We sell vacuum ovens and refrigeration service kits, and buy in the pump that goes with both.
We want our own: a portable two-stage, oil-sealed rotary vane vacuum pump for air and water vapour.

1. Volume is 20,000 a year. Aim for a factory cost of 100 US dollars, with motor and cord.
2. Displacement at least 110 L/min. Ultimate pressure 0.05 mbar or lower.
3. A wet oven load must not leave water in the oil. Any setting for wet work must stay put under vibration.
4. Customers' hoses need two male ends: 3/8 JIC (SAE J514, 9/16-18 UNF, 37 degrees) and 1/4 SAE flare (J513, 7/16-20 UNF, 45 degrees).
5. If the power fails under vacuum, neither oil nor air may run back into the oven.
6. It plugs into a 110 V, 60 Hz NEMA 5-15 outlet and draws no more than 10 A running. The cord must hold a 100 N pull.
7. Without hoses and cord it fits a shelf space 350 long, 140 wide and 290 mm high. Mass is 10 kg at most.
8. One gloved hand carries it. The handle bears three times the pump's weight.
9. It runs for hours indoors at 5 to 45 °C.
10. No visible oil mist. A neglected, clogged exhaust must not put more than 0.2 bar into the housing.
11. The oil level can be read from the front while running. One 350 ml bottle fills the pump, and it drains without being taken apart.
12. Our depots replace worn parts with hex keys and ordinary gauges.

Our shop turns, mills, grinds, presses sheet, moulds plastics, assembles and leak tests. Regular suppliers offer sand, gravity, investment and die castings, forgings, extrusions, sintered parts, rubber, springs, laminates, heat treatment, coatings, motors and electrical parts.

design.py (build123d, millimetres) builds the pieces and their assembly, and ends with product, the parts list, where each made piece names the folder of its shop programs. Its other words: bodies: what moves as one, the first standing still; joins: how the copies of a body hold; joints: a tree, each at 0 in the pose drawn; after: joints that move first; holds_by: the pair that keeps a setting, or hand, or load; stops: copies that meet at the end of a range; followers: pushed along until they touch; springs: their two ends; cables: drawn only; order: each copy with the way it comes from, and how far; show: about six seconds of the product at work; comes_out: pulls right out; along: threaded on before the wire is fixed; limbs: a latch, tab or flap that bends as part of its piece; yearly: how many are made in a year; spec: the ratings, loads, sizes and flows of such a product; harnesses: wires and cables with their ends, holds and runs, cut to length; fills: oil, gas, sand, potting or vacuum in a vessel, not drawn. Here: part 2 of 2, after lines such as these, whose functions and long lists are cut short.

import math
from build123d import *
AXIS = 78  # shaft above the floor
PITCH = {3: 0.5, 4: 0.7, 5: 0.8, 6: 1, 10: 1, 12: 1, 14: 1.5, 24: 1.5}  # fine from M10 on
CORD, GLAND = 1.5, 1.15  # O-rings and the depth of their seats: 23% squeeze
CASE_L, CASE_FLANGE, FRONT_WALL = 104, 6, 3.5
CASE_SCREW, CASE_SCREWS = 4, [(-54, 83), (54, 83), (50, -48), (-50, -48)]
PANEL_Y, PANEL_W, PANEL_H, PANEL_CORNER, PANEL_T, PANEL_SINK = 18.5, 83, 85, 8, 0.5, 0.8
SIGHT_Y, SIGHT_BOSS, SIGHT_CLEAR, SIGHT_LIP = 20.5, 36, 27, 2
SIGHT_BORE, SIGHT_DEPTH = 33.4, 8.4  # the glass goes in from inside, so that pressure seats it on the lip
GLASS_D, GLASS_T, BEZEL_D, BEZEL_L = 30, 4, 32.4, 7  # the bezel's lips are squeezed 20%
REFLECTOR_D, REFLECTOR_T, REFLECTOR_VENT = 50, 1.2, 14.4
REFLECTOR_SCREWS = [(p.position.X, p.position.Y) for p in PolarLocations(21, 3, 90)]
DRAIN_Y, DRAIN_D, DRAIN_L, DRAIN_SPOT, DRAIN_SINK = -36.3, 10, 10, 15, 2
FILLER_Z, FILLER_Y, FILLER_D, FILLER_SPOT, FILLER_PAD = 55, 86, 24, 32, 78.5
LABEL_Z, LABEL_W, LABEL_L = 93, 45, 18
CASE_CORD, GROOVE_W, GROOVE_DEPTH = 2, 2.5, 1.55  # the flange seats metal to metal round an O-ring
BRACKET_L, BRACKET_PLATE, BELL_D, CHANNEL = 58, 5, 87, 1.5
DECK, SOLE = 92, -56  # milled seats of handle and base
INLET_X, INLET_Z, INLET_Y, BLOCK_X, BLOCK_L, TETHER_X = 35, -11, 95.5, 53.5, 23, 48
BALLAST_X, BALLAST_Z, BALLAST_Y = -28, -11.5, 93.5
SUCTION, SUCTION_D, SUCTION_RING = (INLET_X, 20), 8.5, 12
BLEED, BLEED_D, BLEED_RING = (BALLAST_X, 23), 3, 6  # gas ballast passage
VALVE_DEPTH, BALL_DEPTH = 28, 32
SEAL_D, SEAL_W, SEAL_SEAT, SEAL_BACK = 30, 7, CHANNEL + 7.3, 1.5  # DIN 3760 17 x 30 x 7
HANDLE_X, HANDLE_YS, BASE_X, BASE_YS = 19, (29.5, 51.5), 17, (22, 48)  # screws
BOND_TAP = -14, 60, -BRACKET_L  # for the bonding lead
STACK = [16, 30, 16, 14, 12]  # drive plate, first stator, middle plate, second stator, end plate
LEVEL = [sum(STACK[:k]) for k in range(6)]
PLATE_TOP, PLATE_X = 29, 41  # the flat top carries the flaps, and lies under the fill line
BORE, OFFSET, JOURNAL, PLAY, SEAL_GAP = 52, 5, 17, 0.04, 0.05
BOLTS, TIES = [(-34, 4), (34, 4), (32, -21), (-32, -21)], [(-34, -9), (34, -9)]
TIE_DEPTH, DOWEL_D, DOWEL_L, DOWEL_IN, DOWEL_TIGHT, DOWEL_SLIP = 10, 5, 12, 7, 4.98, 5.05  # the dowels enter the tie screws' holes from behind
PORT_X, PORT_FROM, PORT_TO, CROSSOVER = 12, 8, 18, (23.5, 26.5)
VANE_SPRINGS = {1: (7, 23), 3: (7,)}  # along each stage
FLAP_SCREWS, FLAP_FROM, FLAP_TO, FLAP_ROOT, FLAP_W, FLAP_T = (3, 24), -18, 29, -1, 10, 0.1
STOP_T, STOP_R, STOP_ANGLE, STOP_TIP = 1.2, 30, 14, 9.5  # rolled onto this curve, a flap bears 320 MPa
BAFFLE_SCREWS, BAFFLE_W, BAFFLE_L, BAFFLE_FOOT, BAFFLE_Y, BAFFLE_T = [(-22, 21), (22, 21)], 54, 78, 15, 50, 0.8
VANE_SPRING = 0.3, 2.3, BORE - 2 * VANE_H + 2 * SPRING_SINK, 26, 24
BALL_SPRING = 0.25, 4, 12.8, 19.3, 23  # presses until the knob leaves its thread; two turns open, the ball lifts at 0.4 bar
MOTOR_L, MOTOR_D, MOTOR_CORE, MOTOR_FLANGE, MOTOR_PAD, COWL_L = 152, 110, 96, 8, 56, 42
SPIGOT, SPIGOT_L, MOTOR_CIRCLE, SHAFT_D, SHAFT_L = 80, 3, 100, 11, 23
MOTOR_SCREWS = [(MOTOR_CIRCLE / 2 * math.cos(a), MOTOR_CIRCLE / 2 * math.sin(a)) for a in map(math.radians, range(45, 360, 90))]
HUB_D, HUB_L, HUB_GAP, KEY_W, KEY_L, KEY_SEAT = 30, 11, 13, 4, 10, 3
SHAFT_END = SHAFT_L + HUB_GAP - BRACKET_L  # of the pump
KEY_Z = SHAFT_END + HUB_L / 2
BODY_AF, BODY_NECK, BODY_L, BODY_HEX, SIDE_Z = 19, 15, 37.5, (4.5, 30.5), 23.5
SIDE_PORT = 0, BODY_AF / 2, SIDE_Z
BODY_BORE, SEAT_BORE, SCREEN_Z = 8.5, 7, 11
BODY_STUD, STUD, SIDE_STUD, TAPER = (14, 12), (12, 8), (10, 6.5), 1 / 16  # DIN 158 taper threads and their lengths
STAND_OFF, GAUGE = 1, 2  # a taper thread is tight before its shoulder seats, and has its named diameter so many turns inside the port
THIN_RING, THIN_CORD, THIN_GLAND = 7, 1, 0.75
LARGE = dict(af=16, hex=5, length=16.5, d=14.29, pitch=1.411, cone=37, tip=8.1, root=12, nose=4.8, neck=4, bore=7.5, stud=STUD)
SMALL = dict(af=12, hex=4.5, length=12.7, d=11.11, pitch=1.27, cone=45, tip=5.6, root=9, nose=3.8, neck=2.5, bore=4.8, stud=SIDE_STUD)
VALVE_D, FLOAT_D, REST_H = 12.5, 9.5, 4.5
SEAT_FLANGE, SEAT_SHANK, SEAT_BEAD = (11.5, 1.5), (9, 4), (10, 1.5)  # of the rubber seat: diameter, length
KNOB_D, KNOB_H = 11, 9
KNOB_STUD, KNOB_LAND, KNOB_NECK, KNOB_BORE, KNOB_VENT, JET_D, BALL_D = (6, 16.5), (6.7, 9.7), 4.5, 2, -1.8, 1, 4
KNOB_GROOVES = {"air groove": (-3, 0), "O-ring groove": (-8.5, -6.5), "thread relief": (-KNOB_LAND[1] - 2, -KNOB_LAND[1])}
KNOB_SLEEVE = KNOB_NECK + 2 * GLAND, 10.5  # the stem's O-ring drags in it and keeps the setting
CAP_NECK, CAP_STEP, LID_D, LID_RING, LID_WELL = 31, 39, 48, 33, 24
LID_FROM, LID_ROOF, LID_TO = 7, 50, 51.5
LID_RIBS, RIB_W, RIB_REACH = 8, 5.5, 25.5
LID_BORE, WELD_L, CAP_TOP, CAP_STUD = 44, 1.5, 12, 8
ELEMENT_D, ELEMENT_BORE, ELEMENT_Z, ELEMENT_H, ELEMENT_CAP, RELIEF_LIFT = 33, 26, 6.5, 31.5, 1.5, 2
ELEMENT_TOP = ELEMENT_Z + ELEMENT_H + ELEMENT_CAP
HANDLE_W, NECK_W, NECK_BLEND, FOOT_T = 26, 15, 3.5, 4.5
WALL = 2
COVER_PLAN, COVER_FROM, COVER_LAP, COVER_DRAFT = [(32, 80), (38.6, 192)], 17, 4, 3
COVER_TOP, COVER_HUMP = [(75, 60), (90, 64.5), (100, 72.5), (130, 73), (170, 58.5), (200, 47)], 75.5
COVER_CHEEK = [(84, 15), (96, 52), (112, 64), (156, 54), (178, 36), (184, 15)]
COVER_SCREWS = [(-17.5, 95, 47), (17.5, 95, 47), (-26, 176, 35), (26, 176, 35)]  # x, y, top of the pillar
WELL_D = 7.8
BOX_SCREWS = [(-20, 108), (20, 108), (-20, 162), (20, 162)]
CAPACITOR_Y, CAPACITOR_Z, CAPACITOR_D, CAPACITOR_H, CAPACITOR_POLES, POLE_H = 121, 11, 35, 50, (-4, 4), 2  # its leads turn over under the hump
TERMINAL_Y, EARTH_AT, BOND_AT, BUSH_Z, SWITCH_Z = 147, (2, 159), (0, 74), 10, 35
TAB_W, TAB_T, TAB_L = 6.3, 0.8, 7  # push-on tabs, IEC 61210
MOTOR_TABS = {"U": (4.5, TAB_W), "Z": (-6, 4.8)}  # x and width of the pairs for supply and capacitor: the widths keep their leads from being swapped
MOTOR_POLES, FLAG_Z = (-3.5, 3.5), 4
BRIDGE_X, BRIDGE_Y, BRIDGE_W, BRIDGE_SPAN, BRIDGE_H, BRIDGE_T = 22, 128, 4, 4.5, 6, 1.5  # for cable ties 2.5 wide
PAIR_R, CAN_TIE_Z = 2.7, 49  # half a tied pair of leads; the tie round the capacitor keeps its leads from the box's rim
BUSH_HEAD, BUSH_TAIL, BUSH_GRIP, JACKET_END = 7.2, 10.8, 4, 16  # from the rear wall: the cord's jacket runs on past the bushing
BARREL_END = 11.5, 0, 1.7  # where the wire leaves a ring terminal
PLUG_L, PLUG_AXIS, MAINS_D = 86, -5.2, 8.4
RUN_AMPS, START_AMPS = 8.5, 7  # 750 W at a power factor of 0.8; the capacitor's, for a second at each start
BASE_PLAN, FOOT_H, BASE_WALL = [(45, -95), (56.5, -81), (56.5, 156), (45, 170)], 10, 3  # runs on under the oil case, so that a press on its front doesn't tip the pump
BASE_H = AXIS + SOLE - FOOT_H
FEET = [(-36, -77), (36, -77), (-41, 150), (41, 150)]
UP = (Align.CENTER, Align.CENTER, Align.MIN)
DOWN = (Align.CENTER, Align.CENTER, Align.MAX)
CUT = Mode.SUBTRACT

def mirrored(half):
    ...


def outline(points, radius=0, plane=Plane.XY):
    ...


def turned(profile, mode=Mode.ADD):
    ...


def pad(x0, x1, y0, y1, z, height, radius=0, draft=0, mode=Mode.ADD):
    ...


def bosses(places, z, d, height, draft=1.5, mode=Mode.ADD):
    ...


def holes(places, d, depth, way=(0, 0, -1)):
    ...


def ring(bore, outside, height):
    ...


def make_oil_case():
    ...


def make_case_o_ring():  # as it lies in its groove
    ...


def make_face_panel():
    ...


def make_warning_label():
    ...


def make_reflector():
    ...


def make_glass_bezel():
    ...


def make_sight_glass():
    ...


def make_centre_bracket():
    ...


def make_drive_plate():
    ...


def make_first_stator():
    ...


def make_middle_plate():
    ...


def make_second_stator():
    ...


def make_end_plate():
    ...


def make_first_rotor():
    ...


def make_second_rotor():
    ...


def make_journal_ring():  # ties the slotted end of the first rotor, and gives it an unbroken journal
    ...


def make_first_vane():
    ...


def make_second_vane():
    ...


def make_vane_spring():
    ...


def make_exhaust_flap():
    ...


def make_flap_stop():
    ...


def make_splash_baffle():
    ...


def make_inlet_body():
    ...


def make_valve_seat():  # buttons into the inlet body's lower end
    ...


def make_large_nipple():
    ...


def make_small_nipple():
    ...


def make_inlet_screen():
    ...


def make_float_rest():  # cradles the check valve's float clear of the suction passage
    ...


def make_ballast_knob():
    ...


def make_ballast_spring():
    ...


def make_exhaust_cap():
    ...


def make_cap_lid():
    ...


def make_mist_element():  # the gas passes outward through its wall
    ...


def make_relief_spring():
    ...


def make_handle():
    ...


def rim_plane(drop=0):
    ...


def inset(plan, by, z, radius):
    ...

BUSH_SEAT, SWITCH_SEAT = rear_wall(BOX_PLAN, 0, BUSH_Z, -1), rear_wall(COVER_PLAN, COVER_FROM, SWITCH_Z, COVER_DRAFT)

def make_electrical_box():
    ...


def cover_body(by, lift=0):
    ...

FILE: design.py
def make_box_cover():
    with BuildPart() as cover:
        add(cover_body(0, 1))
        extrude(inset(COVER_PLAN, 4.5, COVER_FROM + 60, 7), -32, taper=1, mode=CUT)  # leaves a raised rim round the top
        add(cover_body(0))
        pad(-22, 22, CAPACITOR_Y - 12, CAPACITOR_Y + 12, COVER_HUMP - 5, 5, 3, 15)
        with BuildPart():  # a raised facet on each side
            extrude(outline(COVER_CHEEK, 2, Plane.YZ), 50, both=True)
            add(cover_body(-0.6), mode=Mode.INTERSECT)
        add(split(cover_body(-1.1), rim_plane(), Keep.BOTTOM, mode=Mode.PRIVATE))  # band along the lower edge
        add(cover_body(WALL), mode=CUT)
        pad(-19, 19, CAPACITOR_Y - 9, CAPACITOR_Y + 9, COVER_HUMP - WALL - 5, 5, 2, 5, CUT)
        split(bisect_by=rim_plane(COVER_LAP))
        for x, y, top in COVER_SCREWS:  # screw wells, which stand on the box's pillars
            with BuildPart():
                bosses([(x, y)], top, WELL_D + 3.6, 30, -1)
                add(cover_body(1), mode=Mode.INTERSECT)
            bosses([(x, y)], top + 3, WELL_D, 30, -1, CUT)
            chamfer(cover.edges(Select.LAST).filter_by(GeomType.ELLIPSE), 0.5)
            holes([(x, y, top + 3)], 4.5, 3)
        with BuildSketch(SWITCH_SEAT):
            Rectangle(28.7, 22.2)
        extrude(amount=WALL + 1, dir=(0, 1, 0), both=True, mode=CUT)
    return cover.part


def make_base():
    under = BASE_H - BASE_WALL
    with BuildPart() as base:
        plan = outline(mirrored(BASE_PLAN), 5)
        extrude(plan, BASE_H, taper=1.5)
        fillet(base.edges().group_by(Axis.Z)[-1], 2)
        with BuildPart(mode=CUT):
            extrude(offset(plan, -BASE_WALL + 0.5, mode=Mode.PRIVATE), under, taper=1.5)
            for x in (-48, FEET[0][0], -24, -10, 10, 24, FEET[1][0], 48):
                pad(x - 1.1, x + 1.1, FEET[0][1] + 8 if abs(x) > 10 else -100, 128 if abs(x) > 10 else 180, under, -under, 0, 1, CUT)
            for y in (-67, -40, -10, 35, 62, 95, 128):
                pad(-60, 60, y - 1.1, y + 1.1, under, -under, 0, 1, CUT)
        bosses(FEET, under, 20, -under, 1)
        bosses(FEET, 0, 16, under, 1, CUT)
        bosses(FEET, under, 9, -under, 1)
        holes([(x, y, 0) for x, y in FEET], 4, BASE_H, (0, 0, 1))  # tapped M4
        holes([(x, y, BASE_H) for x in (-BASE_X, BASE_X) for y in BASE_YS], 5.5, BASE_WALL)
    return base.part


# Bought units
def make_motor_housing():
    with BuildPart() as housing:
        with BuildSketch():
            with PolarLocations(MOTOR_CIRCLE / 2 - 4, 4, 45):
                SlotCenterToCenter(8, 14)
        extrude(amount=-MOTOR_FLANGE)  # the fan's air passes between these lugs, on to the bracket
        with BuildSketch():
            Circle(MOTOR_CORE / 2)
            for start in (-30, 150, 240):
                with PolarLocations(MOTOR_D / 2 - 7, 7, start, 70):
                    Rectangle(13, 2)
        extrude(amount=COWL_L - MOTOR_L)
        Cylinder(SPIGOT / 2, SPIGOT_L, align=UP)
        pad(-25, 25, 30, MOTOR_PAD, -MOTOR_FLANGE, MOTOR_FLANGE + COWL_L - MOTOR_L)
        pad(-13, 13, MOTOR_PAD, MOTOR_PAD + 4, BRACKET_L - TERMINAL_Y - 6, 12)  # terminal board
        pad(EARTH_AT[0] - 5, EARTH_AT[0] + 5, MOTOR_PAD, MOTOR_PAD + 4, BRACKET_L - EARTH_AT[1] - 5, 10)
        holes(MOTOR_SCREWS, 7, MOTOR_FLANGE)
        holes([(x, y, -MOTOR_FLANGE) for x, y in MOTOR_SCREWS], 11.5, MOTOR_L)
        holes(MOTOR_TAPS, 4, 9, (0, -1, 0))
        Hole(SHAFT_D / 2 + 0.05)
    return housing.part


MOTOR_TAPS = [*[(x, MOTOR_PAD, BRACKET_L - y) for x, y in (*BOX_SCREWS, BOND_AT)], (EARTH_AT[0], MOTOR_PAD + 4, BRACKET_L - EARTH_AT[1])]


def make_motor_cowl():
    with BuildPart() as cowl:
        Cylinder(MOTOR_D / 2, COWL_L, align=UP)
        fillet(cowl.edges().sort_by(Axis.Z)[0], 8)
        offset(amount=-1.5, openings=cowl.faces().sort_by(Axis.Z)[-1])
        with BuildSketch():
            for r in range(44, 12, -7):
                Circle(r)
                Circle(r - 4, mode=CUT)
            with PolarLocations(0, 3):
                Rectangle(MOTOR_D, 4, mode=CUT)
        extrude(amount=2, mode=CUT)
    return cowl.part


def make_motor_label():  # bent round the cowl's right side
    half = MOTOR_D / 2 * math.sin(LABEL_W / MOTOR_D)
    with BuildPart() as label:
        add(ring(MOTOR_D, MOTOR_D + 0.4, LABEL_L))
        pad(0, MOTOR_D, -half, half, -1, LABEL_L + 2, mode=Mode.INTERSECT)
    return label.part


def make_motor_shaft():
    with BuildPart() as shaft:
        with Locations((0, 0, SHAFT_L)):
            Cylinder(SHAFT_D / 2, SHAFT_L + MOTOR_L - 12, align=DOWN)
        pad(-KEY_W / 2, KEY_W / 2, -KEY_SEAT - KEY_W, 0, SHAFT_L - 1, -16)
        with Locations((0, 0, COWL_L / 2 - MOTOR_L)):  # fan
            Cylinder(12, 18)
            with PolarLocations(27, 7):
                Box(34, 2, 18)
    return shaft.part


def make_motor_terminals():
    with BuildPart() as tabs:
        for x, width in MOTOR_TABS.values():
            with Locations(*[(x, y) for y in MOTOR_POLES]):
                Box(width, TAB_T, TAB_L, align=UP)
    return tabs.part


def sectors(count, start, inner, z, height):
    half = HUB_D * math.tan(math.radians(22.5))
    with BuildSketch(Plane.XY.offset(z)) as jaws:
        with PolarLocations(0, count, start):
            Polygon((1, 0), (inner, -half * inner / HUB_D), (HUB_D, -half), (HUB_D, half), (inner, half * inner / HUB_D), align=None)
        Circle(HUB_D / 2, mode=Mode.INTERSECT)
        Circle(inner + 1, mode=CUT)
    extrude(jaws.sketch, height)


def make_coupling_hub():
    with BuildPart() as hub:
        add(ring(SHAFT_D, HUB_D, HUB_L))
        sectors(2, 45, 7, HUB_L, HUB_GAP - 1.5)
        pad(-KEY_W / 2, KEY_W / 2, -KEY_SEAT - KEY_W - 0.3, 0, 0, HUB_L, mode=CUT)
        holes([(0, -HUB_D / 2, HUB_L / 2)], 4, HUB_D / 2 - KEY_SEAT - KEY_W - 0.3, (0, 1, 0))
    return hub.part


def make_coupling_spider():
    with BuildPart() as spider:
        add(ring(10, 15.4, HUB_GAP - 3))
        sectors(4, 0, 5, 0, HUB_GAP - 3)
    return spider.part


def make_key():
    with BuildPart() as key:
        with BuildSketch():
            SlotOverall(KEY_L, KEY_W)
        extrude(amount=KEY_W)
    return key.part


def make_shaft_seal():
    r, rim = (JOURNAL - PLAY) / 2, SEAL_D / 2
    with BuildPart() as seal:
        turned([(r + 1.5, 0), (rim, 0), (rim, SEAL_W), (rim - 1.8, SEAL_W), (rim - 1.8, 2), (r + 2.5, 2), (r + 2.5, 6.5), (r + 1.5, 6.5), (r, 5), (r, 4.6), (r + 1.5, 2)])
    return seal.part


def make_capacitor():
    with BuildPart() as capacitor:
        Cylinder(CAPACITOR_D / 2, CAPACITOR_H, align=UP)
        Cylinder(4, 10, align=DOWN)
    return capacitor.part


def make_capacitor_terminals():  # where its flying leads begin
    with BuildPart() as terminals:
        with Locations(*[(0, y) for y in CAPACITOR_POLES]):
            Cylinder(1.3, POLE_H, align=UP)
    return terminals.part


SWITCH_TABS = [(x, y, -17) for x in (0, 10) for y in (-5.5, 5.5)]  # their roots: live and neutral in, live and neutral out


def make_switch_housing():
    with BuildPart() as housing:
        Box(31, 25, 2.2, align=UP)
        Box(28.2, 21.7, 17, align=DOWN)
        extrude(outline(mirrored([(14, -1.8), (14.9, -2.6), (14, -11)]), plane=Plane.XZ), 5, both=True)  # snap wedges
        pad(-13.1, 13.1, -10.1, 10.1, -5, 10, mode=CUT)
        holes([(0, -10.6, 1)], 1.3, 21.2, (0, 1, 0))
        with Locations(*SWITCH_TABS):
            Box(TAB_T, TAB_W, 9, align=DOWN)
    return housing.part


def make_switch_rocker():
    with BuildPart() as rocker:
        extrude(outline([(0, 1.5), (12.3, 3.3), (12.6, -2), (-12.6, -2), (-12.3, 3.3)], plane=Plane.XZ), 9.9, both=True)
        Cylinder(0.6, 21, rotation=(90, 0, 0))
    return rocker.part


def make_strain_relief():
    with BuildPart() as bush:
        turned([(4, 0), (6.9, 0), (6.9, -3.1), (7.5, -3.1), (6.1, -BUSH_TAIL), (4, -BUSH_TAIL)])
        Box(20, 12.4, 30, mode=Mode.INTERSECT)
        add(ring(8, 17, BUSH_HEAD))
        Box(20, 15, 30, mode=Mode.INTERSECT)
        pad(-10, 10, -0.15, 0.15, 0, -BUSH_TAIL, mode=CUT)  # two halves, hinged at one side of the head
        pad(-10, 0, -0.15, 0.15, 0, BUSH_HEAD, mode=CUT)
    return bush.part


def make_earth_terminal():
    with BuildPart() as terminal:
        add(ring(4.3, 8, 0.8))
        pad(3, 8, -1.4, 1.4, 0, 0.8)
        with Locations((9, 0, 1.7)):
            Cylinder(1.65, 5, rotation=(0, 90, 0))
    return terminal.part


def make_plug():  # NEMA 5-15P
    with BuildPart() as plug:
        for z, w, d, r in ((0, 26, 27, 7.8), (5, 26, 27, 7.8), (26, 15.4, 13.4, 5.4)):
            with BuildSketch(Plane((0, PLUG_AXIS, z))):
                RectangleRounded(w, d, r)
        loft(ruled=True)
        with Locations((0, PLUG_AXIS)):
            Cylinder(5.2, 46, align=UP)
            Cylinder(MAINS_D / 2, PLUG_L, align=UP)
        for k in range(5):  # bend relief
            x, y = 6.7 - 0.3 * k, 6.2 - 0.24 * k
            pad(-x, x, PLUG_AXIS - y, PLUG_AXIS + y, 27.6 + 4 * k, 2.4, 0.9 * y)
    return plug.part


def make_plug_pins():
    with BuildPart() as pins:
        with GridLocations(12.7, 0, 2, 1):
            Box(1.5, 6.35, 17.5, align=DOWN)
        with Locations((0, -11.9)):
            Cylinder(2.375, 20.6, align=DOWN)
    return pins.part


# Standard parts
def socket(af, z, depth):
    with BuildSketch(Plane.XY.offset(z)) as key:
        RegularPolygon(af / 2, 6, major_radius=False)
    extrude(key.sketch, -depth, mode=CUT)


def socket_screw(d, length):
    head, height, af = {3: (5.5, 3, 2.5), 4: (7, 4, 3), 5: (8.5, 5, 4), 6: (10, 6, 5), DRAIN_D: (14, 3, 5)}[d]
    with BuildPart() as screw:
        Cylinder(head / 2, height, align=UP)
        Cylinder(d / 2, length, align=DOWN)
        chamfer([screw.edges().sort_by(Axis.Z)[k] for k in (0, -1)], 0.4)
        socket(af, height, 0.5 * d)
    return screw.part


def make_set_screw():
    with BuildPart() as screw:
        turned([(0, 0), (2, 0), (2, -7.5), (1.5, -8), (0, -8)])
        socket(2, 0, 2.3)
    return screw.part


def make_nut():
    with BuildPart() as nut:
        with BuildSketch():
            RegularPolygon(6.5, 6, major_radius=False)
            Circle(4, mode=CUT)
        extrude(amount=4)
    return nut.part


def make_foot():
    with BuildPart() as foot:
        turned([(2.15, 0), (10, 0), (8.5, -FOOT_H), (4.5, -FOOT_H), (4.5, -2.8), (2.15, -2.8)])
    return foot.part


def o_ring(bore, cord=CORD):
    return Torus((bore + cord) / 2, cord / 2)


# Where the groups sit
PUMP = Pos(0, 0, AXIS) * Rot(90, 0, 0)
UPRIGHT, OVER = Rot(-90, 0, 0), Rot(0, 180, 0)
SIGHT = PUMP * Pos(0, SIGHT_Y, CASE_L - SIGHT_DEPTH)
GLASS = SIGHT * Pos(0, 0, (SIGHT_DEPTH - SIGHT_LIP) / 2)
DRAIN = PUMP * Pos(0, DRAIN_Y, CASE_L - DRAIN_SINK)
CAP = PUMP * Pos(0, FILLER_Y, FILLER_Z) * UPRIGHT
INLET = PUMP * Pos(INLET_X, INLET_Y + STAND_OFF, INLET_Z) * UPRIGHT * Rot(0, 0, -90)
SIDE = INLET * Pos(SIDE_PORT) * UPRIGHT * Pos(0, 0, STAND_OFF)
BALLAST = PUMP * Pos(BALLAST_X, BALLAST_Y, BALLAST_Z) * UPRIGHT
MOTOR = PUMP * Pos(0, 0, -BRACKET_L)
HUBS = [PUMP * Pos(0, 0, SHAFT_END + HUB_L) * OVER, MOTOR * Pos(0, 0, SHAFT_L - HUB_L)]
FLAPS = [PUMP * Pos(0, PLATE_TOP, LEVEL[k] + STACK[k] / 2) * UPRIGHT for k in (1, 3)]
TIPS = [Pos(0, BORE / 2 - OFFSET), Pos(0, -BORE / 2 - OFFSET) * Rot(0, 0, 180)]
COILS = [PUMP * Pos(0, -OFFSET - VANE_SPRING[2] / 2, LEVEL[k] + z) * UPRIGHT for k in (1, 3) for z in VANE_SPRINGS[k]]
BOX = Pos(0, 0, AXIS + MOTOR_PAD)
SWITCH, BUSH = BOX * SWITCH_SEAT.location, BOX * BUSH_SEAT.location
CAPACITOR, TERMINALS = BOX * Pos(0, CAPACITOR_Y, CAPACITOR_Z), BOX * Pos(0, TERMINAL_Y, 4)
EARTHS = [BOX * Pos(*EARTH_AT, 4) * Rot(0, 0, 40), PUMP * Pos(BOND_TAP) * Rot(180, 0, 0), BOX * Pos(BOND_AT)]  # the cord's, and the bonding lead's two: one ring a screw, on bare metal
PLUG = Pos(-42, 190, 13) * Rot(0, 0, 14) * Rot(0, 90, 0)
HANDLE_BOLTS = [Pos(x, y, AXIS + DECK + FOOT_T) for x in (-HANDLE_X, HANDLE_X) for y in HANDLE_YS]
BASE_BOLTS = [Pos(x, y, AXIS + SOLE - BASE_WALL) * OVER for x in (-BASE_X, BASE_X) for y in BASE_YS]
MOTOR_BOLTS = [MOTOR * Pos(x, y, -MOTOR_FLANGE) * OVER for x, y in MOTOR_SCREWS]
CASE_BOLTS = [PUMP * Pos(x, y, CASE_FLANGE) for x, y in CASE_SCREWS]
BOX_BOLTS = [BOX * Pos(x, y, WALL) for x, y in BOX_SCREWS]
REST_Z = -STAND_OFF - VALVE_DEPTH
FLOAT_Z = REST_Z + REST_H + FLOAT_D / 2
FLOAT_LIFT = round(-BODY_STUD[1] - SEAT_FLANGE[1] - math.sqrt(FLOAT_D**2 - SEAT_BORE**2) / 2 - FLOAT_Z, 2)
BALL_Z = -KNOB_STUD[1] - math.sqrt(BALL_D**2 - KNOB_BORE**2) / 2

if __name__ == "__main__":
    assembly = Compound(children=[
        PUMP * make_centre_bracket(),  # Centre bracket-1
        PUMP * make_oil_case(),  # Oil case-1
        PUMP * Pos(0, 0, GROOVE_DEPTH / 2) * make_case_o_ring(),  # Case O-ring-1
        *[p * ring(4.3, 9, 0.8) for p in CASE_BOLTS],  # Case washer
        *[p * Pos(0, 0, 0.8) * socket_screw(CASE_SCREW, 16) for p in CASE_BOLTS],  # Case screw
        PUMP * Pos(0, 0, CASE_L - PANEL_SINK) * make_face_panel(),  # Face panel-1
        PUMP * make_warning_label(),  # Warning label-1
        SIGHT * Pos(0, 0, -REFLECTOR_T) * make_reflector(),  # Reflector-1
        *[SIGHT * Pos(x, y, -REFLECTOR_T) * OVER * socket_screw(3, 5) for x, y in REFLECTOR_SCREWS],  # Reflector screw
        GLASS * Pos(0, 0, -BEZEL_L / 2) * make_glass_bezel(),  # Glass bezel-1
        GLASS * make_sight_glass(),  # Sight glass-1
        DRAIN * ring(DRAIN_D + 0.2, 13.5, 1),  # Drain sealing ring-1
        DRAIN * Pos(0, 0, 1) * socket_screw(DRAIN_D, 8),  # Drain plug-1
        CAP * make_exhaust_cap(),  # Exhaust cap-1
        CAP * Rot(0, 0, 180 / LID_RIBS) * make_cap_lid(),  # Cap lid-1
        CAP * Pos(0, 0, ELEMENT_Z) * make_mist_element(),  # Mist element-1
        CAP * Pos(0, 0, ELEMENT_TOP) * Cylinder(ELEMENT_D / 2, ELEMENT_CAP, align=DOWN),  # Element end cap-1
        CAP * Pos(0, 0, ELEMENT_TOP) * make_relief_spring(),  # Relief spring-1
        CAP * Pos(0, 0, -GLAND / 2) * o_ring(FILLER_D),  # Cap O-ring-1
        PUMP * make_drive_plate(),  # Drive plate-1
        PUMP * Pos(0, 0, LEVEL[1]) * make_first_stator(),  # First stator-1
        PUMP * Pos(0, 0, LEVEL[2]) * make_middle_plate(),  # Middle plate-1
        PUMP * Pos(0, 0, LEVEL[3]) * make_second_stator(),  # Second stator-1
        PUMP * Pos(0, 0, LEVEL[4]) * make_end_plate(),  # End plate-1
        PUMP * Pos(0, 0, LEVEL[1]) * make_first_rotor(),  # First rotor-1
        PUMP * Pos(0, 0, LEVEL[2] - PLAY / 2) * make_journal_ring(),  # Journal ring-1
        PUMP * Pos(0, 0, LEVEL[3]) * make_second_rotor(),  # Second rotor-1
        *[PUMP * Pos(0, 0, LEVEL[1]) * p * make_first_vane() for p in TIPS],  # First vane
        *[PUMP * Pos(0, 0, LEVEL[3]) * p * make_second_vane() for p in TIPS],  # Second vane
        *[p * make_vane_spring() for p in COILS],  # Vane spring
        *[PUMP * Pos(x, y, -DOWEL_IN) * Cylinder(DOWEL_D / 2, DOWEL_L, align=UP) for x, y in TIES],  # Dowel
        *[PUMP * Pos(x, y, LEVEL[5]) * socket_screw(6, 80) for x, y in TIES],  # Tie screw
        *[PUMP * Pos(x, y, LEVEL[5]) * socket_screw(6, 100) for x, y in BOLTS],  # Cartridge bolt
        *[p * make_exhaust_flap() for p in FLAPS],  # Exhaust flap
        *[p * Pos(0, 0, FLAP_T) * make_flap_stop() for p in FLAPS],  # Flap stop
        *[p * Pos(x, 0, FLAP_T + STOP_T) * socket_screw(3, 5) for p in FLAPS for x in FLAP_SCREWS],  # Flap screw
        PUMP * Pos(0, 0, LEVEL[5]) * make_splash_baffle(),  # Splash baffle-1
        *[PUMP * Pos(x, y, LEVEL[5] + BAFFLE_T) * socket_screw(4, 8) for x, y in BAFFLE_SCREWS],  # Baffle screw
        PUMP * Pos(*SUCTION, -GLAND / 2) * o_ring(SUCTION_RING),  # Suction O-ring-1
        PUMP * Pos(*BLEED, -GLAND / 2) * o_ring(BLEED_RING),  # Bleed O-ring-1
        PUMP * Pos(0, 0, -SEAL_SEAT) * make_shaft_seal(),  # Shaft seal-1
        INLET * make_inlet_body(),  # Inlet body-1
        INLET * Pos(0, 0, BODY_L + STAND_OFF) * make_large_nipple(),  # Large nipple-1
        SIDE * make_small_nipple(),  # Small nipple-1
        INLET * Pos(0, 0, -BODY_STUD[1]) * make_valve_seat(),  # Valve seat-1
        INLET * Pos(0, 0, SCREEN_Z) * make_inlet_screen(),  # Inlet screen-1
        INLET * Pos(0, 0, FLOAT_Z) * Sphere(FLOAT_D / 2),  # Check float-1
        INLET * Pos(0, 0, REST_Z) * make_float_rest(),  # Float rest-1
        BALLAST * make_ballast_knob(),  # Ballast knob-1
        BALLAST * Pos(0, 0, -THIN_GLAND / 2) * o_ring(THIN_RING, THIN_CORD),  # Ballast O-ring-1
        BALLAST * Pos(0, 0, sum(KNOB_GROOVES["O-ring groove"]) / 2) * o_ring(KNOB_NECK),  # Stem O-ring-1
        BALLAST * Pos(0, 0, BALL_Z) * Sphere(BALL_D / 2),  # Ballast ball-1
        BALLAST * Pos(0, 0, -BALL_DEPTH) * make_ballast_spring(),  # Ballast spring-1
        PUMP * Plane((0, -KEY_SEAT, KEY_Z), (0, 0, 1), (0, -1, 0)).location * make_key(),  # Key-1
        *[p * make_coupling_hub() for p in HUBS],  # Coupling hub
        *[p * Pos(0, -HUB_D / 2, HUB_L / 2) * Rot(90, 0, 0) * make_set_screw() for p in HUBS],  # Set screw
        MOTOR * Pos(0, 0, SHAFT_L + 1.5) * make_coupling_spider(),  # Coupling spider-1
        MOTOR * make_motor_housing(),  # Motor housing-1
        MOTOR * Pos(0, 0, -MOTOR_L) * make_motor_cowl(),  # Motor cowl-1
        MOTOR * Pos(0, 0, 12 - MOTOR_L) * make_motor_label(),  # Motor label-1
        MOTOR * make_motor_shaft(),  # Motor shaft-1
        TERMINALS * make_motor_terminals(),  # Motor terminals-1
        *[p * Pos(0, 0, 1) * socket_screw(5, 16) for p in MOTOR_BOLTS],  # Motor screw
        BOX * make_electrical_box(),  # Electrical box-1
        BOX * make_box_cover(),  # Box cover-1
        *[p * ring(4.3, 9, 0.8) for p in BOX_BOLTS],  # Box washer
        *[p * Pos(0, 0, 0.8) * socket_screw(4, 10) for p in BOX_BOLTS],  # Box screw
        *[BOX * Pos(x, y, top + 3) * socket_screw(4, 12) for x, y, top in COVER_SCREWS],  # Cover screw
        CAPACITOR * make_capacitor(),  # Capacitor-1
        CAPACITOR * Pos(0, 0, CAPACITOR_H) * make_capacitor_terminals(),  # Capacitor terminals-1
        CAPACITOR * Pos(0, 0, -WALL) * OVER * make_nut(),  # Capacitor nut-1
        SWITCH * make_switch_housing(),  # Switch housing-1
        SWITCH * Pos(0, 0, 1) * Rot(0, -8, 0) * make_switch_rocker(),  # Switch rocker-1
        BUSH * make_strain_relief(),  # Strain relief-1
        *[p * make_earth_terminal() for p in EARTHS],  # Earth terminal
        *[p * Pos(0, 0, 0.8) * ring(4.3, 8, 0.5) for p in EARTHS],  # Earth washer
        *[p * Pos(0, 0, 1.3) * socket_screw(4, 8) for p in EARTHS],  # Earth screw
        PLUG * make_plug(),  # Mains plug-1
        PLUG * make_plug_pins(),  # Plug pins-1
        Pos(0, 0, AXIS + DECK) * make_handle(),  # Handle-1
        *[p * Pos(0, 0, 1) * socket_screw(5, 14) for p in HANDLE_BOLTS],  # Handle screw
        *[p * ring(5.3, 10, 1) for p in HANDLE_BOLTS + BASE_BOLTS + MOTOR_BOLTS],  # Washer
        Pos(0, 0, FOOT_H) * make_base(),  # Base-1
        *[p * Pos(0, 0, 1) * socket_screw(5, 14) for p in BASE_BOLTS],  # Base screw
        *[Pos(x, y, FOOT_H) * make_foot() for x, y in FEET],  # Rubber foot
        *[Pos(x, y, FOOT_H - 2.8) * OVER * socket_screw(4, 12) for x, y in FEET],  # Foot screw
    ])


def at(place, x=0, y=0, z=0):
    return [round(v, 3) for v in (place * Pos(x, y, z)).position]


def made(name, material, finish, **more):
    return {name: {"folder": name.lower().replace(" ", "_"), "material": material, "finish": finish, **more}}


def unit(name, material, finish, grams, **more):
    return {"bought": name, "material": material, "finish": finish, "grams": grams, **more}


def thread(male, d, start, end, pitch=None):
    start, end = ([0, 0, p] if isinstance(p, (int, float)) else list(p) for p in (start, end))
    return {"male": male, "d": d, "pitch": pitch or PITCH[d], "from": start, "to": end}


def stud_thread(d, length):
    return thread(True, d, -STAND_OFF, -length)


def flare_threads(n):
    return [stud_thread(*n["stud"]), thread(True, n["d"], n["hex"] + n["neck"], n["hex"] + n["length"] - n["nose"], n["pitch"])]


def copies(name, count, first=1):
    return [f"{name}-{k}" for k in range(first, first + count)]


def put(names, way=None, travel=30):
    return {"put": [names] if isinstance(names, str) else names, **({"from": way, "travel": travel} if way else {})}


def pair_end(on, by, out, pins, **more):
    return {"on": on, "by": by, "at": [(a + b) / 2 for a, b in zip(*pins.values())], "out": out, "pins": pins, **more}


def switch_end(tabs):  # insulated receptacles
    pins = {pin: at(SWITCH, x, y, z - TAB_L) for pin, (x, y, z) in zip("LN", tabs)}
    return pair_end("Switch housing-1", f"spade {TAB_W}", list(-SWITCH_SEAT.z_dir), pins, keyed="black on the upper pole, white on the lower")


def motor_end(pair, out):  # insulated flags, which lie under the switch's leads
    x, width = MOTOR_TABS[pair]
    pins = {f"{pair}{n}": at(TERMINALS, x + out[0] * width / 2, y, FLAG_Z) for n, y in enumerate(MOTOR_POLES, 1)}
    return pair_end("Motor terminals-1", f"flag {width}", out, pins, after="Box screw-1")


def earth_end(n):
    place, screw = EARTHS[n - 1], f"Earth screw-{n}"
    return {"on": screw, "drawn": f"Earth terminal-{n}", "by": "ring M4", "at": at(place, *BARREL_END), "out": list(place.x_axis.direction), "after": screw}


def bridge_tie(side):  # ties are of heat-stabilised nylon
    return {"tie": "Electrical box-1", "at": at(BOX, side * BRIDGE_X, BRIDGE_Y, BRIDGE_H + PAIR_R), "along": REAR}


def in_box(*points):
    return [at(BOX, *p) for p in points]


FRONT, REAR, ABOVE, BELOW, RIGHT, LEFT = [0, -1, 0], [0, 1, 0], [0, 0, 1], [0, 0, -1], [1, 0, 0], [-1, 0, 0]
PURPLE, BLACK = "#521558 paint", "black plastic"
MOTOR_UNIT = "single-phase induction motor 110 V 60 Hz 750 W input 3440 rpm, lugs for FF100, with fan, start switch and thermal protector"
ELEMENT_UNIT = "oil mist filter element 33 x 26 x 33, porous fibre tube with one closed end"
COUPLING = "jaw coupling 14, 30 x 35, bore 11, 12.5 N m"
CAPACITOR_UNIT = "motor start capacitor 150 uF 125 V, 35 x 50, leads, M8 stud"
SWITCH_UNIT = "motor-rated rocker switch, 2-pole, 125 V 20 A 1.5 hp, for a cut-out of 28.5 x 22"
PLUG_UNIT = "NEMA mains plug 5-15P, 3 m cord SJT 16/3, 13 A"
CAP_THREADS = [thread(True, FILLER_D, 0, 0.8 - CAP_STUD)]
FLAP_HINGE = FLAP_ROOT - (STOP_R + STOP_T) * math.tan(math.radians(STOP_ANGLE / 2))
KNOB_TURNS = (KNOB_STUD[1] - KNOB_SLEEVE[1]) / PITCH[KNOB_STUD[0]]
VANES = [(f"{stage.lower()} vane {n}", f"{stage} vane-{n}", f"{stage} stator-1", k, n) for stage, k in (("First", 1), ("Second", 3)) for n in (1, 2)]
MIDDLE = [LEVEL[k] + STACK[k] / 2 for k in (1, 3)]

product = {
    "name": "Two-stage rotary vane vacuum pump",
    "yearly": 20000,
    "pieces": {
        **made("Oil case", "aluminium A380", PURPLE, threads=[thread(False, FILLER_D, (0, FILLER_Y, FILLER_Z), (0, FILLER_PAD, FILLER_Z))]),
        **made("Centre bracket", "aluminium A380", PURPLE, threads=[
            thread(False, BODY_STUD[0], (INLET_X, INLET_Y, INLET_Z), (INLET_X, INLET_Y - BODY_STUD[1] - 2, INLET_Z)),
            thread(False, KNOB_STUD[0], (BALLAST_X, BALLAST_Y - KNOB_SLEEVE[1], BALLAST_Z), (BALLAST_X, BALLAST_Y - KNOB_STUD[1] - 2, BALLAST_Z))]),
        **made("Face panel", "aluminium 1050-H14", "black paint"),
        **made("Reflector", "aluminium 5052-H32", "aluminium"),
        **made("Glass bezel", "rubber NBR", "black rubber"),
        **made("Exhaust cap", "PA6-GF30", BLACK, threads=CAP_THREADS),
        **made("Cap lid", "PA6-GF30", BLACK),
        **made("Relief spring", "stainless steel 304", "stainless steel"),
        **made("Drive plate", "sintered steel", "blackened steel"),

        **made("First stator", "sintered steel", "blackened steel"),
        **made("Middle plate", "sintered steel", "blackened steel"),
        **made("Second stator", "sintered steel", "blackened steel"),
        **made("End plate", "sintered steel", "blackened steel"),
        **made("First rotor", "alloy steel 42CrMo4", "steel"),
        **made("Journal ring", "alloy steel 42CrMo4", "steel"),
        **made("Second rotor", "alloy steel 42CrMo4", "steel"),
        **made("First vane", "phenolic laminate", "brown plastic"),
        **made("Second vane", "phenolic laminate", "brown plastic"),
        **made("Vane spring", "spring steel", "steel"),
        **made("Exhaust flap", "stainless spring steel 301", "stainless steel", flexible=True),
        **made("Flap stop", "steel DC01", "steel"),
        **made("Splash baffle", "galvanised steel DX51D", "zinc steel"),
        **made("Inlet body", "stainless steel 303", "stainless steel", threads=[
            stud_thread(*BODY_STUD), thread(False, STUD[0], BODY_L, BODY_L - STUD[1] - 0.5), thread(False, SIDE_STUD[0], SIDE_PORT, (0, 0, SIDE_Z))]),
        **made("Large nipple", "stainless steel 303", "stainless steel", threads=flare_threads(LARGE)),
        **made("Small nipple", "stainless steel 303", "stainless steel", threads=flare_threads(SMALL)),
        **made("Valve seat", "rubber NBR", "black rubber"),
        **made("Float rest", "PPS-GF40", BLACK),
        **made("Ballast knob", "brass C360", "nickel", threads=[thread(True, KNOB_STUD[0], KNOB_GROOVES["thread relief"][0], -KNOB_STUD[1])]),
        **made("Ballast spring", "stainless steel 304", "stainless steel"),
        **made("Handle", "PA6-GF30", BLACK),
        **made("Electrical box", "PA6-GF30 V0", BLACK),  # stands on the hot motor
        **made("Box cover", "ABS V0", BLACK),
        **made("Base", "PA6-GF30", BLACK),
        "Warning label": unit("self-adhesive hot surface label 45 x 18", "PET", "#b8202c plastic", 0.2),
        "Sight glass": unit("sight glass disc 30 x 4", "glass", "clear", 7),
        "Drain plug": unit("screw plug DIN908 M10x1, steel, hexagon socket 5", "mild steel S235", "blackened steel", 7.3, threads=[thread(True, DRAIN_D, 0, -8)]),
        "Drain sealing ring": unit("flat sealing ring DIN 7603 10 x 13.5 x 1, copper, for M10", "copper", "copper", 0.6),
        "Mist element": unit(ELEMENT_UNIT, "felt", "white", 2),
        "Element end cap": unit(ELEMENT_UNIT, "pa6", BLACK, 1.5),
        "Inlet screen": unit("mesh filter screen with a spring rim, for a bore of 8.5", "stainless steel 304", "stainless steel", 0.2),
        "Check float": unit("hollow ground polypropylene float ball 9.5", "PP", "white plastic", 0.2),
        "Shaft seal": unit("rotary shaft seal 17 x 30 x 7, type A, FKM", "rubber FKM", "brown rubber", 7),
        "Key": unit("parallel key DIN6885 A 4 x 4 x 10, steel C45", "steel C45", "steel", 1.2),
        "Coupling hub": unit("hub of " + COUPLING, "steel C45", "steel", 63, threads=[thread(False, 4, (0, -HUB_D / 2, HUB_L / 2), (0, -KEY_SEAT - KEY_W, HUB_L / 2))]),
        "Coupling spider": unit("spider of " + COUPLING, "polyurethane rubber", "red", 4.5),
        "Motor housing": unit(MOTOR_UNIT, "aluminium", PURPLE, 3600, threads=[thread(False, 4, (x, y, z), (x, y - 9, z)) for x, y, z in MOTOR_TAPS]),
        "Motor cowl": unit(MOTOR_UNIT, "PA6-GF30", BLACK, 40),  # a label's glue holds on it
        "Motor label": unit("self-adhesive hot surface label 45 x 18, for a round of 110", "PET", "#b8202c plastic", 0.2),
        "Motor shaft": unit(MOTOR_UNIT, "steel C45", "steel", 230),
        "Motor terminals": unit(MOTOR_UNIT, "tinned brass", "tin", 1.2),
        "Capacitor": unit(CAPACITOR_UNIT, "PP", BLACK, 60, threads=[thread(True, 8, 0, -10, 1.25)]),
        "Capacitor terminals": unit(CAPACITOR_UNIT, "tinned brass", "tin", 0.2),
        "Switch housing": unit(SWITCH_UNIT, "pa66", BLACK, 9),
        "Switch rocker": unit(SWITCH_UNIT, "pa66", "red plastic", 3),
        "Strain relief": unit("strain relief bushing, hole 14 x 12.6, round cord 8", "pa6", BLACK, 2),
        "Earth terminal": unit("bare crimp ring terminal M4, 1-2.6 mm2", "copper, tinned", "tin", 0.6),
        "Mains plug": unit(PLUG_UNIT, "pvc", BLACK, 20),
        "Plug pins": unit(PLUG_UNIT, "brass", "brass", 7),
        "Rubber foot": unit("rubber foot 20 x 10 with a steel washer moulded in, screw hole M4, 9 kg", "rubber", "black rubber", 3.4),
        "Cap O-ring": {"bought": "ORING 24x1.5", "material": "rubber NBR"},
        "Suction O-ring": {"bought": "ORING 12x1.5", "material": "rubber NBR"},
        "Bleed O-ring": {"bought": "ORING 6x1.5", "material": "rubber NBR"},
        "Case O-ring": unit("O-ring 140 x 2, NBR 70, laid in a groove", "rubber NBR", "black rubber", 1.7),
        "Ballast O-ring": {"bought": "ORING 7x1", "material": "rubber NBR"},
        "Stem O-ring": {"bought": "ORING 4.5x1.5", "material": "rubber NBR"},
        "Ballast ball": {"bought": "BALL 4"},
        "Dowel": {"bought": "ISO2338 5x12"},
        "Tie screw": {"bought": "ISO4762 M6x80"},
        "Reflector screw": {"bought": "ISO4762 M3x5"},
        "Washer": {"bought": "ISO7089 M5"},
        "Case washer": {"bought": "ISO7089 M4", "finish": "stainless steel"},
        "Case screw": {"bought": "ISO4762 M4x16", "finish": "stainless steel"},
        "Cartridge bolt": {"bought": "ISO4762 M6x100"},
        "Flap screw": {"bought": "ISO4762 M3x5"},
        "Baffle screw": {"bought": "ISO4762 M4x8"},
        "Set screw": {"bought": "ISO4026 M4x8"},
        "Motor screw": {"bought": "ISO4762 M5x16"},
        "Earth washer": unit("toothed lock washer DIN 6797 A, 4.3 x 8", "spring steel", "zinc steel", 0.1),
        "Box washer": {"bought": "ISO7089 M4"},
        "Box screw": {"bought": "ISO4762 M4x10"},
        "Earth screw": {"bought": "ISO4762 M4x8"},
        "Cover screw": {"bought": "ISO4762 M4x12"},
        "Capacitor nut": {"bought": "ISO4035 M8"},
        "Handle screw": {"bought": "ISO4762 M5x14"},
        "Base screw": {"bought": "ISO4762 M5x14"},
        "Foot screw": {"bought": "ISO4762 M4x12"},
    },
    "bodies": {
        "frame": ["Centre bracket-1"],
        "rotors": ["First rotor-1", "Journal ring-1", "Second rotor-1", "Key-1", "Coupling spider-1", "Motor shaft-1", *copies("Coupling hub", 2), *copies("Set screw", 2)],
        **{body: [copy] for body, copy, *_ in VANES},
        "float": ["Check float-1"],
        "knob": ["Ballast knob-1", "Stem O-ring-1"],
        "ball": ["Ballast ball-1"],
        "cap": ["Exhaust cap-1", "Cap lid-1", "Relief spring-1", "Cap O-ring-1"],
        "element": ["Mist element-1", "Element end cap-1"],
        "rocker": ["Switch rocker-1"],
    },
    "joins": [  # the screws of flaps, baffle, reflector, hubs and motor also take thread-locking compound
        ["Face panel-1", "Oil case-1", "glue"], ["Warning label-1", "Oil case-1", "glue"], ["Motor label-1", "Motor cowl-1", "glue"], ["Cap lid-1", "Exhaust cap-1", "weld"],
        ["Shaft seal-1", "Centre bracket-1", "press"], ["Dowel-1", "Centre bracket-1", "press"], ["Dowel-2", "Centre bracket-1", "press"],
        ["Inlet body-1", "Centre bracket-1", "glue"], ["Large nipple-1", "Inlet body-1", "glue"], ["Small nipple-1", "Inlet body-1", "glue"],  # anaerobic sealant makes the taper threads vacuum-tight
        ["Journal ring-1", "First rotor-1", "press"], ["Valve seat-1", "Inlet body-1", "snap"],
        ["Inlet screen-1", "Inlet body-1", "press"], ["Switch housing-1", "Box cover-1", "snap"], ["Strain relief-1", "Electrical box-1", "snap"],
    ],
    "joints": [
        {"name": "motor", "type": "hinge", "on": "frame", "moves": "rotors", "at": at(PUMP), "axis": REAR},
        *[{"name": body, "type": "slide", "on": "rotors", "moves": body, "at": at(PUMP, z=LEVEL[k] + STACK[k] / 2), "axis": ABOVE, "range": [0, 2 * OFFSET]} for body, _, _, k, n in VANES],
        {"name": "check valve", "type": "slide", "on": "frame", "moves": "float", "at": at(INLET, z=FLOAT_Z), "axis": ABOVE, "range": [0, FLOAT_LIFT], "holds_by": "load"},
        {"name": "ballast", "type": "screw", "on": "frame", "moves": "knob", "at": at(BALLAST), "axis": ABOVE, "pitch": PITCH[KNOB_STUD[0]], "range": [0, 360 * KNOB_TURNS], "comes_out": True,
         "holds_by": ["Stem O-ring-1", "Centre bracket-1"]},
        {"name": "ballast ball", "type": "slide", "on": "knob", "moves": "ball", "at": at(BALLAST, z=BALL_Z), "axis": BELOW, "range": [0, 3], "holds_by": "load"},
        {"name": "filler", "type": "screw", "on": "frame", "moves": "cap", "at": at(CAP), "axis": ABOVE, "pitch": PITCH[FILLER_D], "range": [0, 1980], "comes_out": True},
        {"name": "relief", "type": "slide", "on": "cap", "moves": "element", "at": at(CAP, z=ELEMENT_TOP), "axis": ABOVE, "range": [0, RELIEF_LIFT], "holds_by": "load"},
        {"name": "switch", "type": "hinge", "on": "frame", "moves": "rocker", "at": at(SWITCH, z=1), "axis": list(SWITCH_SEAT.y_dir), "range": [0, 16], "holds_by": ["Switch rocker-1", "Switch housing-1"]},
    ],
    "followers": [{"joint": body, "between": [copy, stator], "toward": 1 if n == 1 else -1} for body, copy, stator, _, n in VANES],
    "limbs": [{"name": f"flap {n}", "of": f"Exhaust flap-{n}", "box": [[FLAP_FROM - 1, -FLAP_W, -1], [FLAP_HINGE, FLAP_W, 1]], "at": at(p, FLAP_HINGE, 0, FLAP_T), "axis": REAR, "range": [0, STOP_ANGLE]}
              for n, p in enumerate(FLAPS, 1)],  # a flap rolls onto the curve of its stop
    "stops": [
        {"joint": "check valve", "at": 0, "between": ["Check float-1", "Float rest-1"]},
        {"joint": "check valve", "at": FLOAT_LIFT, "between": ["Check float-1", "Valve seat-1"]},
        {"joint": "ballast", "at": 0, "between": ["Ballast knob-1", "Centre bracket-1"]},
        {"joint": "filler", "at": 0, "between": ["Exhaust cap-1", "Oil case-1"]},
        {"joint": "relief", "at": 0, "between": ["Mist element-1", "Exhaust cap-1"]},
        {"joint": "relief", "at": RELIEF_LIFT, "between": ["Element end cap-1", "Cap lid-1"]},
        *[{"joint": f"flap {n}", "at": STOP_ANGLE, "between": [f"flap {n}", f"Flap stop-{n}"]} for n in (1, 2)],
    ],
    "springs": [
        *[{"copy": f"Vane spring-{n}", "from": [f"{stage} vane 2", at(p)], "to": [f"{stage} vane 1", at(p, z=VANE_SPRING[2])]} for n, (p, stage) in enumerate(zip(COILS, ("first", "first", "second")), 1)],
        {"copy": "Relief spring-1", "from": ["element", at(CAP, z=ELEMENT_TOP)], "to": ["cap", at(CAP, z=LID_ROOF - WALL)]},
        {"copy": "Ballast spring-1", "from": ["frame", at(BALLAST, z=-BALL_DEPTH)], "to": ["ball", at(BALLAST, z=BALL_SPRING[2] - BALL_DEPTH)]},
    ],
    "harnesses": [  # the leads have PVC for 105 C; those to the switch reach it while the cover is held off the box
        {"name": "Mains cord", "after": "Capacitor nut-1",
         "ends": {"plug": {"on": "Mains plug-1", "by": "mould", "at": at(PLUG, 0, PLUG_AXIS, PLUG_L), "out": list(PLUG.z_axis.direction)},
                  "jacket": {"by": "strip", "at": at(BUSH, z=-JACKET_END), "along": list(-BUSH_SEAT.z_dir)},
                  "switch": switch_end(SWITCH_TABS[:2]), "earth": earth_end(1)},
         "holds": {"bush": {"by": "Strain relief-1", "at": at(BUSH, z=-BUSH_GRIP), "along": list(-BUSH_SEAT.z_dir), "after": "Strain relief-1"}},
         "runs": [["plug", 250, [68, 228, 35], [38, 258, 95], [3, 232, 140], "bush", JACKET_END - BUSH_GRIP, "jacket"],
                  ["jacket", 90, *in_box((-18, 162, 16), (-25, 150, 22), (-13, 141, 30)), "switch"],
                  ["jacket", 105, *in_box((3, 160, 17), (8, 146, 19), (19, 141, 19), (27, 152, 17), (26, 165, 13), (19, 170, 9)), "earth"]],  # the longest core, so that it lets go last
         "cables": [{"kind": "3x1.31 SJT cable", "d": MAINS_D, "from": "plug", "to": "jacket",
                     "cores": [["L", "L", "L", "black", RUN_AMPS], ["N", "N", "N", "white", RUN_AMPS], ["PE", "PE", "PE", "green", 0]]}],
         "wires": [["L", "jacket.L", "switch.L", "AWG16 black", RUN_AMPS], ["N", "jacket.N", "switch.N", "AWG16 white", RUN_AMPS], ["PE", "jacket.PE", "earth.1", "AWG16 green"]]},
        {"name": "Motor leads", "after": "Electrical box-1",  # tied into the empty box on the bench
         "ends": {"motor": motor_end("U", RIGHT), "switch": switch_end(SWITCH_TABS[2:])},
         "holds": {"bridge": bridge_tie(1)},
         "runs": [["motor", 26, "bridge", 95, *in_box((BRIDGE_X, 106, 21), (BRIDGE_X, 128, 31)), "switch"]],  # the slack rolls in beside the capacitor, under the rim
         "wires": [["L1", "switch.L", "motor.U1", "AWG16 black 600 V", RUN_AMPS], ["N1", "switch.N", "motor.U2", "AWG16 white 600 V", RUN_AMPS]]},
        {"name": "Capacitor leads", "after": "Capacitor nut-1",
         "ends": {"capacitor": pair_end("Capacitor terminals-1", "lead", ABOVE, {str(n): at(CAPACITOR, 0, y, CAPACITOR_H + POLE_H) for n, y in enumerate(CAPACITOR_POLES, 1)}), "motor": motor_end("Z", LEFT)},
         "holds": {"can": {"tie": "Capacitor-1", "at": at(BOX, -CAPACITOR_D / 2 - PAIR_R, CAPACITOR_Y, CAN_TIE_Z), "along": BELOW}, "bridge": bridge_tie(-1)},
         "runs": [["capacitor", 41, at(BOX, -10, CAPACITOR_Y, 70), "can", 50, "bridge", 25, "motor"]],
         "wires": [["Z1", "capacitor.1", "motor.Z1", "AWG18 red", START_AMPS], ["Z2", "capacitor.2", "motor.Z2", "AWG18 red", START_AMPS]]},
        {"name": "Bonding lead", "after": "Earth screw-2",  # earths the pump across the motor's painted flange
         "ends": {"bracket": earth_end(2), "motor": earth_end(3)},
         "runs": [["bracket", 60, at(BOX, 24, 66, 6), "motor"]],
         "wires": [["PE", "motor.1", "bracket.1", "AWG16 green-yellow 600 V"]]},
    ],
    "order": [
        put("Centre bracket-1"),
        put(["Shaft seal-1", "Suction O-ring-1", "Bleed O-ring-1", *copies("Dowel", 2)], FRONT),
        {"group": "first rotor", "steps": [put("First rotor-1"), put("Journal ring-1", FRONT), put("First vane-2", BELOW), put(copies("Vane spring", 2), ABOVE, 45), put("First vane-1", ABOVE)]},
        {"group": "second vanes", "steps": [put("Second vane-2"), put("Vane spring-3", ABOVE), put("Second vane-1", ABOVE)]},
        # with the tie screws snug, the plates are centred on the journals, and each stator is let down on its rotor and raised by the sealing gap on a dial gauge; then the screws are tightened
        {"group": "cartridge", "steps": [
            put("Drive plate-1"),
            *[put(name, FRONT, 90) for name in ("@first rotor", "First stator-1", "Middle plate-1", "Second rotor-1", "Second stator-1", "@second vanes", "End plate-1", copies("Tie screw", 2))]]},
        put("@cartridge", FRONT, 40),
        put(copies("Cartridge bolt", 4), FRONT, 110),
        put(copies("Exhaust flap", 2), ABOVE), put(copies("Flap stop", 2), ABOVE), put(copies("Flap screw", 4), ABOVE),
        put("Splash baffle-1", FRONT, 90), put(copies("Baffle screw", 2), FRONT),
        *[put(f"Earth {name}-2", REAR) for name in ("terminal", "washer", "screw")],
        {"put": ["Key-1"], "path": [[0, 0, -6], [0, 60, 0]]},
        put("Coupling hub-1", REAR, 60), put("Set screw-1", BELOW, 60), put("Coupling spider-1", REAR, 60),
        {"group": "motor", "steps": [put(["Motor housing-1", "Motor cowl-1", "Motor shaft-1", "Motor terminals-1"]), put("Coupling hub-2", FRONT), put("Set screw-2", BELOW, 60), put("Motor label-1", RIGHT)]},
        put("@motor", REAR, 50),
        *[{"put": [name], "path": [[0, 25, 0], [x, 0, y]]} for n, (x, y) in enumerate(MOTOR_SCREWS, 1) for name in (f"Washer-{8 + n}", f"Motor screw-{n}")],
        *[put(f"Earth {name}-3", ABOVE, 50) for name in ("terminal", "washer", "screw")],
        {"group": "window", "steps": [put("Sight glass-1"), put("Glass bezel-1", FRONT)]},
        {"group": "case", "steps": [
            put("Oil case-1"), *[put(name, REAR, 110) for name in ("@window", "Reflector-1", copies("Reflector screw", 3), "Case O-ring-1")],
            *[put(name, FRONT) for name in ("Face panel-1", "Drain sealing ring-1", "Drain plug-1")], put("Warning label-1", ABOVE)]},
        put("@case", FRONT, 110), put(copies("Case washer", 4), FRONT, 110), put(copies("Case screw", 4), FRONT, 120),
        {"group": "inlet", "steps": [put("Inlet body-1"), put("Valve seat-1", BELOW), put("Inlet screen-1", ABOVE)]},
        {"group": "ballast valve", "steps": [put("Ballast knob-1"), put("Stem O-ring-1", BELOW)]},
        # the inlet is made up to 30 N m on its taper, and turned on until its side port points outward
        *[put(name, ABOVE, 50) for name in ("Float rest-1", "Check float-1", "@inlet", "Large nipple-1")], put("Small nipple-1", RIGHT),
        *[put(name, ABOVE, 40) for name in ("Ballast spring-1", "Ballast ball-1", "Ballast O-ring-1", "@ballast valve")],
        *[put(names, BELOW) for names in ("Base-1", copies("Washer", 4, 5), copies("Base screw", 4), copies("Rubber foot", 4), copies("Foot screw", 4))],
        # on the bench, where pliers have room: the cord's crimped ends pass the bare hole one by one, and the bushing is closed round the jacket and pushed home
        {"group": "box", "steps": [put("Electrical box-1"), put(["Capacitor-1", "Capacitor terminals-1"], ABOVE, 60), put("Capacitor nut-1", BELOW), put("Strain relief-1", REAR)]},
        *[put(names, ABOVE, 80) for names in ("@box", copies("Box washer", 4), copies("Box screw", 4), "Earth terminal-1", "Earth washer-1", "Earth screw-1")],
        put(["Mains plug-1", "Plug pins-1"], REAR, 50),
        {"group": "cover", "steps": [put("Box cover-1"), put(["Switch housing-1", "Switch rocker-1"], list(SWITCH_SEAT.z_dir))]},
        put("@cover", ABOVE, 60), put(copies("Cover screw", 4), ABOVE, 50),
        put("Handle-1", ABOVE, 60), put(copies("Washer", 4), ABOVE, 90), put(copies("Handle screw", 4), ABOVE, 100),
        {"group": "exhaust", "steps": [put("Exhaust cap-1"), put("Cap O-ring-1", BELOW), put(["Mist element-1", "Element end cap-1"], ABOVE), put("Relief spring-1", ABOVE), put("Cap lid-1", ABOVE, 50)]},
        put("@exhaust", ABOVE),
    ],
    "show": [
        {"move": {"ballast": 720}, "seconds": 1},
        {"move": {"switch": 16}, "seconds": 0.3},
        {"move": {"motor": 180, "ballast ball": 3, "flap 1": 10, "flap 2": 10}, "seconds": 0.7},
        {"move": {"motor": 1260}, "seconds": 2.5, "steady": True},
        {"move": {"motor": 1620, "ballast": 0, "ballast ball": 0, "flap 1": 0}, "seconds": 1, "steady": True},
        {"move": {"switch": 0, "flap 2": 0}, "seconds": 0.3},
        {"move": {"check valve": FLOAT_LIFT}, "seconds": 0.5},
    ],
    "fills": [{"in": "Oil case-1", "of": "mineral oil", "litres": 0.3}],
    "spec": {
        "size": [315, 122, 258], "grams": 9200, "volts": 110, "watts": 750, "rpm": 3440, "mbar": 0.02, "range_c": [0, 52], "meets": ["air", "water vapour", "mineral oil"],
        "vacuum": ["Large nipple-1", "Small nipple-1", "Inlet body-1", "Centre bracket-1", "Drive plate-1", "First stator-1", "Middle plate-1", "Second stator-1", "End plate-1"],
        "wetted": ["Oil case-1", "Case O-ring-1", "Valve seat-1", "Glass bezel-1", "Shaft seal-1", "First rotor-1", "Second rotor-1", "Exhaust cap-1", "Check float-1"],
        "mates": [["Large nipple-1", "9/16-18"], ["Small nipple-1", "7/16-20"]],
        "loads": [{"on": "Handle-1", "newtons": 280, "way": ABOVE, "at": [0, 50, AXIS + DECK + 68]}, {"joint": "motor", "newton_metres": 2.1}],
        "flows": [  # inlet, first stage to second, exhaust, ballast knob, ballast ball
            {"of": "air", "bar": 1, "in": at(INLET, z=BODY_L + 18), "out": at(PUMP, 23, -OFFSET, MIDDLE[0]), "open": {"check valve": 0}, "shut": {"check valve": FLOAT_LIFT}},
            {"of": "air", "bar": 1, "in": at(PUMP, -23, -OFFSET, MIDDLE[0]), "out": at(PUMP, 23, -OFFSET, MIDDLE[1])},
            {"of": "air", "bar": 0.1, "in": at(PUMP, -PORT_X, PLATE_TOP - 5, MIDDLE[1]), "out": at(CAP, LID_WELL / 2 - 1, 0, LID_TO - 6), "open": {"flap 2": STOP_ANGLE}, "shut": {"flap 2": 0}},
            {"of": "air", "bar": 1, "in": at(BALLAST, -KNOB_D, 0, 2), "out": at(BALLAST, z=-8), "open": {"ballast": 720}, "shut": {"ballast": 0}},
            {"of": "air", "bar": 1, "in": at(BALLAST, z=-8), "out": at(PUMP, -23, -OFFSET, MIDDLE[1]), "open": {"ballast": 720, "ballast ball": 3}, "shut": {"ballast ball": 0}},
        ],
    },
}
